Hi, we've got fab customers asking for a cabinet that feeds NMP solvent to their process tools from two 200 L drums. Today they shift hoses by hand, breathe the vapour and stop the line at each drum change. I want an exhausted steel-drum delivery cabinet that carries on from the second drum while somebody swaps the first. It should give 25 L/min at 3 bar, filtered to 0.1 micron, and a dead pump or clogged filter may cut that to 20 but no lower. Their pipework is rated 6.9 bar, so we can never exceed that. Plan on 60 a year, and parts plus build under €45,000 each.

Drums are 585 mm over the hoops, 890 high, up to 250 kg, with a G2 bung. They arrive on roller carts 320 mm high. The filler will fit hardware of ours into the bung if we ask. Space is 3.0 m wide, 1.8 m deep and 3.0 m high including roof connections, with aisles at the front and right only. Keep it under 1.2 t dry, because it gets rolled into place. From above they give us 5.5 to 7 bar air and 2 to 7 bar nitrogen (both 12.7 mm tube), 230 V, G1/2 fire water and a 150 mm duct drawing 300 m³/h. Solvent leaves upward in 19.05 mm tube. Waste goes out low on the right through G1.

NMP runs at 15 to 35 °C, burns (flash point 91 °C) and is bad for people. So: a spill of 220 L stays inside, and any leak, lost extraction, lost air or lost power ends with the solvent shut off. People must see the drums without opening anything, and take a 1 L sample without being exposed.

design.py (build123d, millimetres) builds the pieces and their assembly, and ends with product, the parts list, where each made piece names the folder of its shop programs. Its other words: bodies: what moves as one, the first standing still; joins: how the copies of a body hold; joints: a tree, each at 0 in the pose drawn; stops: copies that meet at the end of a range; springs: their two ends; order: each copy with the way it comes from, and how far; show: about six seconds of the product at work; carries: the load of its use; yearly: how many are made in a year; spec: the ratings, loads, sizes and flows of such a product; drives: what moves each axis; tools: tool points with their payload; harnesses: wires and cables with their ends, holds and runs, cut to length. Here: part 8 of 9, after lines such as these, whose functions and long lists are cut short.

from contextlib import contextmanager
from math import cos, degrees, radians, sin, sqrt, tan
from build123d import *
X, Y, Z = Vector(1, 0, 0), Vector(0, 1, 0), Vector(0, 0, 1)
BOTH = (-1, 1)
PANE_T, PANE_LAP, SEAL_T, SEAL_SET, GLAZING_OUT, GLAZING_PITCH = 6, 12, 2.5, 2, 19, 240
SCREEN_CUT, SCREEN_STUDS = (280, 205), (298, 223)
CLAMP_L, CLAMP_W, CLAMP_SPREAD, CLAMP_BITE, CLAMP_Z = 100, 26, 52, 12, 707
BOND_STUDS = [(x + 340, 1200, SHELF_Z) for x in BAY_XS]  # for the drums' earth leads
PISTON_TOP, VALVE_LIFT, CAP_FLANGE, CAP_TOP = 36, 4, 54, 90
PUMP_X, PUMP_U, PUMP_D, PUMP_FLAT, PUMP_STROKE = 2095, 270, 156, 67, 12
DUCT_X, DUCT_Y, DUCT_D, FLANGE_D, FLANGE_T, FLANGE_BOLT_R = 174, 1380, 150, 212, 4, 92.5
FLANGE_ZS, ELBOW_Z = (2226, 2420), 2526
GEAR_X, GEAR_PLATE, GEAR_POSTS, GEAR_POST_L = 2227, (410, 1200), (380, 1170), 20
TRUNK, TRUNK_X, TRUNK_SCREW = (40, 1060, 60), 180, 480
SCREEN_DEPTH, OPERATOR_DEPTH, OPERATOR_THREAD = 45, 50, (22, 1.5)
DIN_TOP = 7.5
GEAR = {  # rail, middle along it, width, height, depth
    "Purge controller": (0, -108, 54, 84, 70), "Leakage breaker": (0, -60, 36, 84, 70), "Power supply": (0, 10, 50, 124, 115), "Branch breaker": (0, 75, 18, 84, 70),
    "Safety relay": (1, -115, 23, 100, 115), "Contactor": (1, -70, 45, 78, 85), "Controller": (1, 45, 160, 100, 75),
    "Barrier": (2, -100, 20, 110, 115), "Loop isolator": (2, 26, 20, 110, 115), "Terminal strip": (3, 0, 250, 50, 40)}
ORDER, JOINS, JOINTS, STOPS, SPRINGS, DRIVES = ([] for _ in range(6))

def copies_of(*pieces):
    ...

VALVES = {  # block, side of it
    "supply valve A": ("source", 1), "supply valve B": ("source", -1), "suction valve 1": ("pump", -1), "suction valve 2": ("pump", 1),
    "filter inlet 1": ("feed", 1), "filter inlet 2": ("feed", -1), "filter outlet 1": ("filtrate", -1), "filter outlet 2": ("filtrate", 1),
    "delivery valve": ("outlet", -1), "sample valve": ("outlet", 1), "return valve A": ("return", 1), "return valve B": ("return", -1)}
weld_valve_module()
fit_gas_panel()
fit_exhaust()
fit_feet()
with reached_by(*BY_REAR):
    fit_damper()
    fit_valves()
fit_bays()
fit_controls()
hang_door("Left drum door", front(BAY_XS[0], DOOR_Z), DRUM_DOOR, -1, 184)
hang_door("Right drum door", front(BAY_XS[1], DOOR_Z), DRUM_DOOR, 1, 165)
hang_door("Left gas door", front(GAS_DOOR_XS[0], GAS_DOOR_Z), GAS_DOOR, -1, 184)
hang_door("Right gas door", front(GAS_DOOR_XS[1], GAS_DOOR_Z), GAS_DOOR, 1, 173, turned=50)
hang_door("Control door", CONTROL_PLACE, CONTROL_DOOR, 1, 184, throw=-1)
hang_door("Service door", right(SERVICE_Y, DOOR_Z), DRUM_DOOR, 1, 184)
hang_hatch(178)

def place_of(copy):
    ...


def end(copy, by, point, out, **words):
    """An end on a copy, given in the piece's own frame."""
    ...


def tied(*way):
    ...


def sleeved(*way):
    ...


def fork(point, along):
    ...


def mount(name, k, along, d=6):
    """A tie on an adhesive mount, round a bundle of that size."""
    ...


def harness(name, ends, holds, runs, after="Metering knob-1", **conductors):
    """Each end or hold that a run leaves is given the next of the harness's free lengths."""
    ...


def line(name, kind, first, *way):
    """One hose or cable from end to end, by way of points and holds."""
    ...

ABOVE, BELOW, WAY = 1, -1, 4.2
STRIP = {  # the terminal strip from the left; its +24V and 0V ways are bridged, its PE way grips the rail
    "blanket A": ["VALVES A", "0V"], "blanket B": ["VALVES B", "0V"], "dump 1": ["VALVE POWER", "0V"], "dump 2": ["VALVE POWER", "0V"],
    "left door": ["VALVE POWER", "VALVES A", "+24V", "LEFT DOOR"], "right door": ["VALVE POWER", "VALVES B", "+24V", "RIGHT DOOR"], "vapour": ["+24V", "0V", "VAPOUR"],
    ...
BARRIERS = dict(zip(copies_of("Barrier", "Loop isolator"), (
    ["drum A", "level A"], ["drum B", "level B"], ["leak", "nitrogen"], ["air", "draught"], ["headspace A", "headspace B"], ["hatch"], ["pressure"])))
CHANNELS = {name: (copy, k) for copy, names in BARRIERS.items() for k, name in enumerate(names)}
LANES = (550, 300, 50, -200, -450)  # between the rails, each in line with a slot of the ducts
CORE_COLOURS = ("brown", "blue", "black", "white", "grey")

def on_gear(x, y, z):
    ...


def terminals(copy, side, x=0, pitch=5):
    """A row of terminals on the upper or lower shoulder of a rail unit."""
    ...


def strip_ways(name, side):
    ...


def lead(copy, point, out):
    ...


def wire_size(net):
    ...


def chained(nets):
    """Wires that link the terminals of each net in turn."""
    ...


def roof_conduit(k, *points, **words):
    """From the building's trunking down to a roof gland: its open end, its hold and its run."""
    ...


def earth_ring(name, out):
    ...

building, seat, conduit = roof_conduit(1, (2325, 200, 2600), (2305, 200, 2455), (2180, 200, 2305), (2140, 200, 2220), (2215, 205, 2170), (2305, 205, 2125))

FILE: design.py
for k, (bay, (x, y, _)) in enumerate(zip("AB", BOND_STUDS)):  # long enough to reach the front of the drum's top chime
    harness(f"Earth lead {bay}", {"stud": earth_ring(f"drum {bay}", Y), "clamp": lead(f"Earthing clamp-{k + 1}", (4 - CLAMP_SPREAD / 2, CLAMP_L, 0), Y)}, {},
            [["stud", (x, y + 40, 660), (x, y + 10, 400), (x, y - 170, 400), (x, y - 190, 640), "clamp"]], wires=[["PE", "stud.1", "clamp.1", "4 mm2 green-yellow PTFE flex"]])
for level, z in zip(("Lower", "Upper"), FLANGE_ZS):  # each duct gasket is bridged, so that no static charge gathers
    x, face = DUCT_X - FLANGE_BOLT_R, SEAL_SET / 2 + FLANGE_T
    flanges = [copy for copy in copies_of("Duct flange") if abs(place_of(copy).position.Z - z) < face]
    harness(f"{level} duct jumper",
            {word: {"on": copy, "by": "ring M6", "at": [x, DUCT_Y, z + side * face], "out": list(-X), "row": list(Z * side)}
             for word, copy, side in zip(("under", "over"), flanges, BOTH)}, {},
            [["under", (x - 30, DUCT_Y, z - 14), (x - 48, DUCT_Y, z), (x - 30, DUCT_Y, z + 14), "over"]], wires=[["PE", "under.1", "over.1", "2.5 mm2 green-yellow flex"]])
harness("Mains link", {"purge": terminals("Purge controller-1", BELOW, pitch=18), "breaker": terminals("Leakage breaker-1", BELOW, pitch=18)}, {},
        [sleeved("purge", on_gear(-84, 325, 45), "breaker")], wires=chained({"purge": ["L2", "N2"], "breaker": ["L2", "N2"]}))
harness("Purge flow cable",
        {"vent": lead("Purge vent-1", (0, -9, -20), -Y), "controller": end("Purge controller-1", "M8 3", (-18, 0, DIN_TOP + GEAR["Purge controller"][4]), Z)},
        {word: fork(on_gear(9 - TRUNK_X, y, 50), Z) for word, y in (("duct foot", -500), ("duct head", LANES[1] - 25))},
        [["vent", on_gear(-200, -585, 75), "duct foot"], {"via": ["duct foot", "duct head"], "in": "Wiring duct-1", "cover": "blue sleeve"},
         ["duct head", on_gear(-145, LANES[1], 50), on_gear(-126, 350, 150), "controller"]],
        cables=[{"kind": "2x0.25 screened cable", "d": 4.7, "from": "vent", "to": "controller",
                 "cores": [[f"PURGE FLOW {pole}", str(k + 1), str(k + 1), CORE_COLOURS[k], 0.01] for k, pole in enumerate("+-")]}])

CONTROLLER_FACE = DIN_TOP + GEAR["Controller"][4]
building, seat, conduit = roof_conduit(0, (2190, 120, 2200), (2194, 140, 2130), (2184, 210, 2088), (2166, 300, 2080), (2168, 375, 2096), (2202, 420, 2126),
                                       (2250, 410, 2156), (2276, 355, 2166), (2282, 280, 2152), (2290, 215, 2105), dressed=True)
harness("Network cable", {"building": building, "controller": end("Controller-1", "RJ45", (30, 0, CONTROLLER_FACE), Z, row=X, fitted_in_place=True, keyed="blue boot")},
        {"gland": seat}, [conduit, ["gland", on_gear(75, 330, 190), "controller"]], cables=[{"kind": "Cat6", "d": 6, "from": "building", "to": "controller"}])
line("Valve cable", {"kind": "25-way valve cable", "d": 9, "amps": 0.4}, end("Solenoid bank-1", "D-sub 25", (-130, 0, 12), Z, row=Y),
     (2080, 260, 1690), on_gear(-60, 330, 200), end("Controller-1", "D-sub 25", (-40, 0, CONTROLLER_FACE), Z, row=X))

FEEDS = {"+24V": "left door", "0V": "vapour"}  # where the strip's bridged ways are fed
PANEL_LANES = [  # for each lane, from the right duct on: unit, side, nets from the left
    [("Branch breaker-2", ABOVE, ["VALVE FEED"]), ("Branch breaker-1", ABOVE, ["+24V"])],
    [("Branch breaker-2", BELOW, ["DC"]), ("Branch breaker-1", BELOW, ["DC"]),
     ("Controller-1", ABOVE, ["+24V", "0V", "VALVE POWER", "VALVES A", "VALVES B", "HEALTHY", "RED", "AMBER", "GREEN", "HORN", "ALARM"]), ("Power supply-1", BELOW, ["DC", "0V"]),
     ("Contactor-1", ABOVE, ["COIL", "0V", "VALVE FEED", "S34"]), ("Safety relay-1", ABOVE, ["+24V", "0V", "COIL", "HEALTHY"])],
    [("Controller-1", BELOW, [*[word.upper() for word in CHANNELS], "LEFT DOOR", "RIGHT DOOR", "CONTROL DOOR", "VAPOUR", "PUMP VAPOUR", "FIRE 1", "+5V", "RX", "TX"]),
     *[(copy, ABOVE, ["+24V", "0V", *[word.upper() for word in names]]) for copy, names in BARRIERS.items()][::-1],
     ("Contactor-1", BELOW, ["VALVE POWER", "S35"]), ("Safety relay-1", BELOW, ["S11", "S12", "S21", "S22", "S33", "S35"])],
    [(name, ABOVE, [net if FEEDS.get(net, name) == name else None for net in nets]) for name, nets in reversed(STRIP.items())]]


def panel_wires():
    """Single wires down the right duct, and tied in a lane between each two rails."""
    x, depth = TRUNK_X + 5, 30
    ends, holds, nets, runs = {}, {}, {}, [{"via": [f"duct {k}" for k in range(len(PANEL_LANES))], "in": "Wiring duct-2"}]
    for k, (lane, rows) in enumerate(zip(LANES, PANEL_LANES)):
        holds[f"duct {k}"] = fork(on_gear(x, lane + (25 if lane < 0 else -25), depth), Z)
        forks = {}
        for copy, side, row in rows:
            name = f"{copy.lower()} {'above' if side == ABOVE else 'below'}"
            ends[name], nets[name] = strip_ways(copy, side) if copy in STRIP else terminals(copy, side, pitch=3.5 if len(row) == 6 else 5), row
            forks.setdefault(min(130, 50 * max(0, round((ends[name]["at"][0] - GEAR_X) / 50) + 1)), []).append(name)
        for u, names in forks.items():
            holds[f"lane {k} at {u}"] = fork(on_gear(u, lane, depth), X)
            runs += [[f"lane {k} at {u}", name] for name in names]
        runs.append(tied(f"duct {k}", *[f"lane {k} at {u}" for u in sorted(forks, reverse=True)]))
    ends["earth"], nets["earth"] = earth_ring("strip", -Z), ["PE"]
    runs.append(["earth", on_gear(x - 15, 610, depth), "duct 0"])
    harness("Panel wires", ends, holds, runs, wires=chained({"power supply-1 below": [], **nets}))


panel_wires()

OPERATORS = {  # what the door loom serves: its ways on the strip
    "Touch panel-1": (1, 2), "Power lamp-1": (3, 4), "Alarm lamp-1": (5, 6), "Reset switch-1": (7, 8), "Stop switch-1": (9, 10, 11, 12)}
harness("Door loom",
        {**{copy: end(copy, "screw", -Z * OPERATOR_DEPTH, -Z, row=X, pitch=4) for copy in OPERATORS},
         "Touch panel-1": end("Touch panel-1", "ferrule", (30, 1 - SCREEN_CUT[1] / 2, -30), -Y, row=X, pitch=5), "earth": earth_ring("door", -Z),
         "screen data": end("Touch panel-1", "RJ45", (70, 1 - SCREEN_CUT[1] / 2, -30), -Y, row=X), "strip": strip_ways("door", BELOW),
         "controller": end("Controller-1", "RJ45", (55, 0, CONTROLLER_FACE), Z, row=X, keyed="grey boot")},
        {"box": mount("box", 0, Z, 12), "door": mount("door", 1, Z, 12), "upper": mount("door", 0, Z, 10)},
        [tied("strip", on_gear(110, -430, 80), (2440, 150, 540), "box"), ["controller", on_gear(130, 90, 170), (2420, 250, 620), (2440, 170, 550), "box"],
         {"via": ["box", (2420, 75, 800), "door"], "cover": "spiral"}, ["door", "earth"], tied("door", (2300, 95, 1020), "Stop switch-1"), ["door", "upper"],
         *[["upper", (place_of(copy).position.X + 30, 90, 1140), copy] for copy in ("Power lamp-1", "Alarm lamp-1", "Reset switch-1")],
         ["upper", "Touch panel-1"], ["upper", "screen data"]],
        after="@service door",
        wires=[*[[STRIP["door"][way - 1], f"strip.{way}", f"{copy}.{k + 1}", "0.34 mm2 violet flex", 0.5] for copy, ways in OPERATORS.items() for k, way in enumerate(ways)],
               ["PE", f"strip.{len(STRIP['door'])}", "earth.1", *wire_size("PE")]],
        cables=[{"kind": "Cat6", "d": 5, "from": "controller", "to": "screen data"}])

WETTED = ["Back pressure block", "Discharge valve", "Discharge pipe", "Pump union", "Bleed valve", "Ferrule connector", "Return check valve", "Insert nub",
          "Thermal relief", "Hose tail", "Bung gasket", "Drain manifold", "Waste boss",
          "Twin valve block", "Single valve block", "Weld stub", "Line tee", "Pump chamber", "Pump manifold", "Pump diaphragm", "Outer plate", "Check seat", "Check ball",
          "Ball cage", "Valve diaphragm", "Valve poppet", "Filter head", "Bowl collar", "Bowl tube", "Bowl end", "Filter cartridge", "Damper base", "Dispense head",
          "Head poppet", "Drum insert", "Dip tube", "Suction main", "Feed pipe", "Filtrate pipe", "Outlet pipe", "Outlet riser"]
DUTY = {valve: VALVE_LIFT for valve in ("supply valve A", "suction valve 1", "suction valve 2", "filter inlet 1", "filter outlet 1", "delivery valve", "return valve A")}
STANDBY = {valve: VALVE_LIFT for valve in VALVES if valve not in DUTY}
BALLS_LIFTED = {joint["name"]: joint["range"][1] for joint in JOINTS if joint["name"].endswith("ball")}
LATCHED_DOORS = ("left drum door", "right drum door", "left gas door", "control door", "service door")


def stroke(way):
    """The pumps run against each other; a chamber discharges while its rod comes toward it, and draws while it goes."""
    move = {}
    for pump, sense in (("pump 1", way), ("pump 2", -way)):
        move[pump] = sense * PUMP_STROKE / 2
        for chamber, side in zip(("left", "right"), BOTH):
            for port_name, flow in zip(("suction", "discharge"), BOTH):
                ball = f"{pump} {chamber} {port_name} ball"
                move[ball] = BALLS_LIFTED[ball] if side * sense == flow else 0
    return move
